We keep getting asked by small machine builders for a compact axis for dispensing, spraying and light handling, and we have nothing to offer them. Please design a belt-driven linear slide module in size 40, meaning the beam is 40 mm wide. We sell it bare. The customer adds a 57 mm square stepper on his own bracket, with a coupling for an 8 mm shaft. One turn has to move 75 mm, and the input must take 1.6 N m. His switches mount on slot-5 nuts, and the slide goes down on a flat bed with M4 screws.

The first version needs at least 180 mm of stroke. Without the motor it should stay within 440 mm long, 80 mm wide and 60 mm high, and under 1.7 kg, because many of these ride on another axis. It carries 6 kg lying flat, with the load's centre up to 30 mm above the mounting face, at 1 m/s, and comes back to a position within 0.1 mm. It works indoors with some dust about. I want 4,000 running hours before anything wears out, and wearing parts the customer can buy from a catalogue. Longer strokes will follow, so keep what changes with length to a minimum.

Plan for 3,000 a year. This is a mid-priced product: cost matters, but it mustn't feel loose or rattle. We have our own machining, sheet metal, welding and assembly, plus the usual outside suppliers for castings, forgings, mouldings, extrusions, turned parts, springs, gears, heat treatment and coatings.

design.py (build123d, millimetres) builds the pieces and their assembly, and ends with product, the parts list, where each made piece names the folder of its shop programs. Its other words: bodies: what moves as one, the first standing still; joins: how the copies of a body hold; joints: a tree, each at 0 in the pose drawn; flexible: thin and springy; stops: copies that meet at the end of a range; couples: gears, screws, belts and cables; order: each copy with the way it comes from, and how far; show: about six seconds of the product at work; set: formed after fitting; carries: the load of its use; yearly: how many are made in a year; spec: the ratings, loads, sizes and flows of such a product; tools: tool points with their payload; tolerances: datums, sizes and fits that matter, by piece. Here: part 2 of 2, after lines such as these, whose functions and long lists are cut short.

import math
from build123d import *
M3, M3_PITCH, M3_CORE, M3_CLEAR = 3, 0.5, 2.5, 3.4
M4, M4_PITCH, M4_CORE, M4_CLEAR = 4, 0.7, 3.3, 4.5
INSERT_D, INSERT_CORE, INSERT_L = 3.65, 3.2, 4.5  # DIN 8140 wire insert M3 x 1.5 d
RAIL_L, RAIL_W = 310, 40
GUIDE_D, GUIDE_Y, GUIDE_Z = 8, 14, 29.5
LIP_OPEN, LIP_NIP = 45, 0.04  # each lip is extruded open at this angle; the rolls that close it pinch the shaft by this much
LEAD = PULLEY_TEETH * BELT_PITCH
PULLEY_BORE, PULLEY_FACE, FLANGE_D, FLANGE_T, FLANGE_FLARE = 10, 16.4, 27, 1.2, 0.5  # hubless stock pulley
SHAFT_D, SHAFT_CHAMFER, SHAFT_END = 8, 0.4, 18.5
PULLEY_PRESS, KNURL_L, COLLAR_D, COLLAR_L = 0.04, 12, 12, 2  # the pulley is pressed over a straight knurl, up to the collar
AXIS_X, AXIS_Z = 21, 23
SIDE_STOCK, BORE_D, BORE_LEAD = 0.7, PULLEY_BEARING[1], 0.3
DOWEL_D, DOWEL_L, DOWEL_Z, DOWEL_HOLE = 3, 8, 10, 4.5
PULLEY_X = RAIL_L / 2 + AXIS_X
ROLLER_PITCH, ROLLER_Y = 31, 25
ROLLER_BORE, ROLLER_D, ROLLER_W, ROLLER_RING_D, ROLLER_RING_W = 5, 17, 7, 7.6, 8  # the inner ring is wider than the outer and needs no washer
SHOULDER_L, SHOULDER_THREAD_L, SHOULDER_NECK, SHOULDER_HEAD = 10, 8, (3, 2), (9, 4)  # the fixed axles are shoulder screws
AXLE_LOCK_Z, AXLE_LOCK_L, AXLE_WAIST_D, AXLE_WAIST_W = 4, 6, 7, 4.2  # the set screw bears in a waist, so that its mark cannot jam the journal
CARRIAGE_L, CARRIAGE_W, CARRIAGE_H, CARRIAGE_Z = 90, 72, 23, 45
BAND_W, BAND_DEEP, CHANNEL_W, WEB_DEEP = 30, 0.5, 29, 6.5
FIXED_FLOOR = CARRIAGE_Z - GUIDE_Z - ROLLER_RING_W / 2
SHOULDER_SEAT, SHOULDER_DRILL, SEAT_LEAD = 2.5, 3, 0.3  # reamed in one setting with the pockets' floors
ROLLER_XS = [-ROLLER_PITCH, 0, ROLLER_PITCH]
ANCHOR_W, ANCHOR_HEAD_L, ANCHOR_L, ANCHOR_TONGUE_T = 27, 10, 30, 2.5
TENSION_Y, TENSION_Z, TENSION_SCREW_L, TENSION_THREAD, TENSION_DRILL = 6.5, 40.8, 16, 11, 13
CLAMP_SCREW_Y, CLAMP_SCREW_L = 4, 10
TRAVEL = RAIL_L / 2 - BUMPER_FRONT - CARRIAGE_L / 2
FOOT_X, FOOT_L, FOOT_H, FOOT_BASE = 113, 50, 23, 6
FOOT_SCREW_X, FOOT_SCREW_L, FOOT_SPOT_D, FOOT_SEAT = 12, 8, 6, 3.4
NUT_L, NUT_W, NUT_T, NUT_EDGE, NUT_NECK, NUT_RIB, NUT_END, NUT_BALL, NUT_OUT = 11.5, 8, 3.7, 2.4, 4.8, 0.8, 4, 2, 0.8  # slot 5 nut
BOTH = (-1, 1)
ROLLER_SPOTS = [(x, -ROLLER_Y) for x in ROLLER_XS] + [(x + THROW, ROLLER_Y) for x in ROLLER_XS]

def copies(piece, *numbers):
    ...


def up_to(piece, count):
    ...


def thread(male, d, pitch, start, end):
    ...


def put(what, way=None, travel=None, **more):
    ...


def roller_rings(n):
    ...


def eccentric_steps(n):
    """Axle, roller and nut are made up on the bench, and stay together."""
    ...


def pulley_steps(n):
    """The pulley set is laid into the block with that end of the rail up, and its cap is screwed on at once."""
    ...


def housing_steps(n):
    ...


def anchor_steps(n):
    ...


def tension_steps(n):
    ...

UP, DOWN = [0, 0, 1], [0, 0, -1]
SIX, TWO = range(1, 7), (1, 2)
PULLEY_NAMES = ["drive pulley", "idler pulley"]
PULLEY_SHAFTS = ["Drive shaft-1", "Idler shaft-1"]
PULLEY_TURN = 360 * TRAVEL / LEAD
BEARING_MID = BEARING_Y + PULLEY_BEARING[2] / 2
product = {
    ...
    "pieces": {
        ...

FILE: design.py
        "Fixed axle screw": {"bought": f"shoulder screw {ROLLER_BORE} x {SHOULDER_L}, M4, thread lock", "material": "stainless steel", "finish": "stainless steel", "grams": 4,
                             "threads": [thread(True, M4, M4_PITCH, (0, 0, -SHOULDER_NECK[1]), (0, 0, -SHOULDER_THREAD_L))]},
        "Axle nut": {"bought": "ISO4035 M5, thread lock"},
        "Axle set screw": {"bought": f"ISO4026 M4x{AXLE_LOCK_L}, nylon patch", "finish": "stainless steel"},
        "Block screw": {"bought": "ISO4762 M4x12", "finish": "stainless steel"},
        "Long cap screw": {"bought": "ISO4762 M3x35", "finish": "stainless steel"},
        "Short cap screw": {"bought": "ISO4762 M3x12", "finish": "stainless steel"},
        "Tension screw": {"bought": f"ISO4762 M3x{TENSION_SCREW_L}", "finish": "stainless steel"},
        "Foot screw": {"bought": f"ISO4762 M3x{FOOT_SCREW_L}", "finish": "stainless steel"},
        "Clamp screw": {"bought": f"ISO10642 M3x{CLAMP_SCREW_L}, thread lock", "finish": "stainless steel"},
        "Lock screw": {"bought": f"ISO4026 M3x{ANCHOR_HEAD_L}", "finish": "stainless steel"},
        "Dowel": {"bought": f"ISO2338 {DOWEL_D}x{DOWEL_L}"},
        "Thread insert": {"bought": "wire thread insert M3 x 4.5, DIN 8140", "material": "stainless steel", "finish": "stainless steel", "grams": 0.12,
                          "threads": [thread(True, INSERT_D, M3_PITCH, (0, 0, INSERT_L), (0, 0, 0)), thread(False, M3, M3_PITCH, (0, 0, INSERT_L), (0, 0, 0))]},
        "Slot nut": {"bought": "T-slot nut for profile, slot 5, M3, drop-in with ball, steel", "material": "mild steel", "finish": "zinc steel", "grams": 2.6,
                     "threads": [thread(False, M3, M3_PITCH, (0, 0, NUT_RIB), (0, 0, -NUT_T))]},
    },
    "bodies": {
        "frame": ["Rail-1"],
        "carriage": ["Carriage-1", *up_to("Roller bearing inner ring", 6), *up_to("Fixed axle screw", 3), *up_to("Eccentric axle", 3), *up_to("Axle nut", 3), *up_to("Axle set screw", 3),
                     *up_to("Belt anchor", 2), *up_to("Belt clamp plate", 2), *up_to("Clamp screw", 4), *up_to("Tension screw", 4), *up_to("Lock screw", 2)],
        **{PULLEY_NAMES[n - 1]: [f"Pulley-{n}", PULLEY_SHAFTS[n - 1], *copies("Pulley bearing inner ring", 2 * n - 1, 2 * n)] for n in TWO},
        **{f"roller {n}": [f"Roller-{n}"] for n in SIX},
    },
    "joins": [
        # One pair of rolls closes and coins both lips, and presses the shafts home to their spacing
        *[[shaft, "Rail-1", "crimp"] for shaft in up_to("Guide shaft", 2)],
        *[[f"Bumper-{n}", f"Pulley block-{n}", "snap"] for n in TWO],
        *[[f"Dowel-{k}", f"Pulley block-{n}", "press"] for n in TWO for k in (2 * n - 1, 2 * n)],
        *[[f"Pulley-{n}", PULLEY_SHAFTS[n - 1], "press"] for n in TWO],
        # The journals are ground js5, the usual seat for a small bearing whose inner ring turns; its bore is up to 0.008 under size
        *[[f"Pulley bearing inner ring-{k}", PULLEY_SHAFTS[n - 1], "press"] for n in TWO for k in (2 * n - 1, 2 * n)],
    ],
    "tolerances": {
        **{half: {"features": [{"at": [AXIS_X + way * BORE_D / 2, side * BEARING_MID, AXIS_Z], "size": "H7", "ra": 0.8} for side in BOTH]}
           for half, way in zip(("Pulley block", "Pulley cap"), BOTH)},
        **{shaft: {"features": [*[{"at": [-SHAFT_D / 2, 0, side * BEARING_MID], "size": "js5", "ra": 0.4} for side in BOTH], {"at": [(PULLEY_BORE + PULLEY_PRESS) / 2, 0, 0], "size": "h7"}]}
           for shaft in ("Drive shaft", "Idler shaft")},
        "Guide shaft": {"features": [{"at": [GUIDE_D / 2, 0, 0], "size": "h6", "ra": 0.4}]},
        # The three fixed rollers stand in one line and at one height
        "Carriage": {"features": [*[{"at": [x, -ROLLER_Y, SHOULDER_SEAT / 2 - FIXED_FLOOR], "d": ROLLER_BORE, "size": "H7", "position": 0.02} for x in ROLLER_XS],
                                  *[{"at": [x + ROLLER_RING_D / 2, -ROLLER_Y, -FIXED_FLOOR], "place": 0.02} for x in ROLLER_XS]]},
    },
    "joints": [
        {"name": "travel", "type": "slide", "on": "frame", "moves": "carriage", "at": [0, 0, FOOT_BASE + GUIDE_Z], "axis": [1, 0, 0], "range": [-TRAVEL, TRAVEL]},
        *[{"name": name, "type": "hinge", "on": "frame", "moves": name, "at": [end * PULLEY_X, 0, FOOT_BASE + AXIS_Z], "axis": [0, 1, 0]} for name, end in zip(PULLEY_NAMES, BOTH)],
        *[{"name": f"roller {n}", "type": "hinge", "on": "carriage", "moves": f"roller {n}", "at": [x, y, FOOT_BASE + GUIDE_Z], "axis": [0, 0, 1]} for n, (x, y) in zip(SIX, ROLLER_SPOTS)],
    ],
    "stops": [{"joint": "travel", "at": -TRAVEL, "between": ["Belt anchor-1", "Bumper-1"]}, {"joint": "travel", "at": TRAVEL, "between": ["Belt anchor-2", "Bumper-2"]}],
    "couples": [
        {"follows": "travel", "drive": "drive pulley", "ratio": LEAD / 360, "between": ["Belt clamp plate-1", "Pulley-1"], "belt": "Timing belt-1"},
        {"follows": "idler pulley", "drive": "drive pulley", "between": ["Pulley-2", "Pulley-1"], "belt": "Timing belt-1"},
        # The eccentrics press the rollers on the shafts with about 50 N; they are drawn just touching
        *[{"follows": f"roller {n}", "drive": "travel", "between": [f"Roller-{n}", f"Guide shaft-{1 + (n > 3)}"], "friction": True} for n in SIX],
    ],
    "tools": [{"on": "Carriage-1", "at": [0, 0, FOOT_BASE + CARRIAGE_Z - BAND_DEEP], "payload_kg": 6}],
    "carries": [{"on": ["Carriage-1"], "newtons": 60}],
    "order": [
        # A stop in the rolling jig sets how far the shafts stand out
        put("Rail-1"), *[put(f"Guide shaft-{n}", [0, side * math.cos(math.radians(LIP_OPEN)), math.sin(math.radians(LIP_OPEN))], 15) for n, side in zip(TWO, BOTH)],
        put(copies("Slot nut", 2, 7), [-1, 0, 0], 70), put(copies("Slot nut", 1, 8), [-1, 0, 0], 45),
        put(copies("Slot nut", 3, 6), [1, 0, 0], 70), put(copies("Slot nut", 4, 5), [1, 0, 0], 45),
        *[eccentric_steps(n) for n in (1, 2, 3)],
        {"group": "carriage", "steps": [
            put("Carriage-1"), *[step for n in (1, 2, 3) for step in (put(roller_rings(n), DOWN, 15), put(f"Fixed axle screw-{n}", DOWN, 25))],
            *[step for n in (1, 2, 3) for step in (put(f"@eccentric {n}", DOWN, 25), put(f"Axle set screw-{n}", [0, 1, 0], 12))]]},
        # The carriage goes on with its eccentrics open; each is then turned from above until its roller bears, and its set screw is tightened
        put("@carriage", [1, 0, 0], (RAIL_L + CARRIAGE_L) / 2 + 5),
        *housing_steps(1), *pulley_steps(1), *housing_steps(2), *pulley_steps(2),
        # A draw tape takes the belt round both pulleys. Each end is clamped to its anchor outside the carriage, and goes in with it
        put("Timing belt-1", in_place="threaded"), *anchor_steps(1), *anchor_steps(2),
        # The belt is tensioned to 140 N, more than the peak pull: with the carriage at a bumper, the open run rings at 135 Hz
        *tension_steps(1), *tension_steps(2),
        put(copies("Foot", 1, 2), [0, -1, 0], 15), put(copies("Foot screw", 1, 2, 3, 4), [0, -1, 0], 15),
        put(copies("Foot", 3, 4), [0, 1, 0], 15), put(copies("Foot screw", 5, 6, 7, 8), [0, 1, 0], 15),
    ],
    "show": [{"move": {"drive pulley": 0.98 * PULLEY_TURN}, "seconds": 1.5}, {"move": {"drive pulley": -0.98 * PULLEY_TURN}, "seconds": 2.5}, {"move": {"drive pulley": 0}, "seconds": 1.5}],
    "spec": {"grams": 1450, "loads": [{"joint": "drive pulley", "newton_metres": 1.6}]},
}
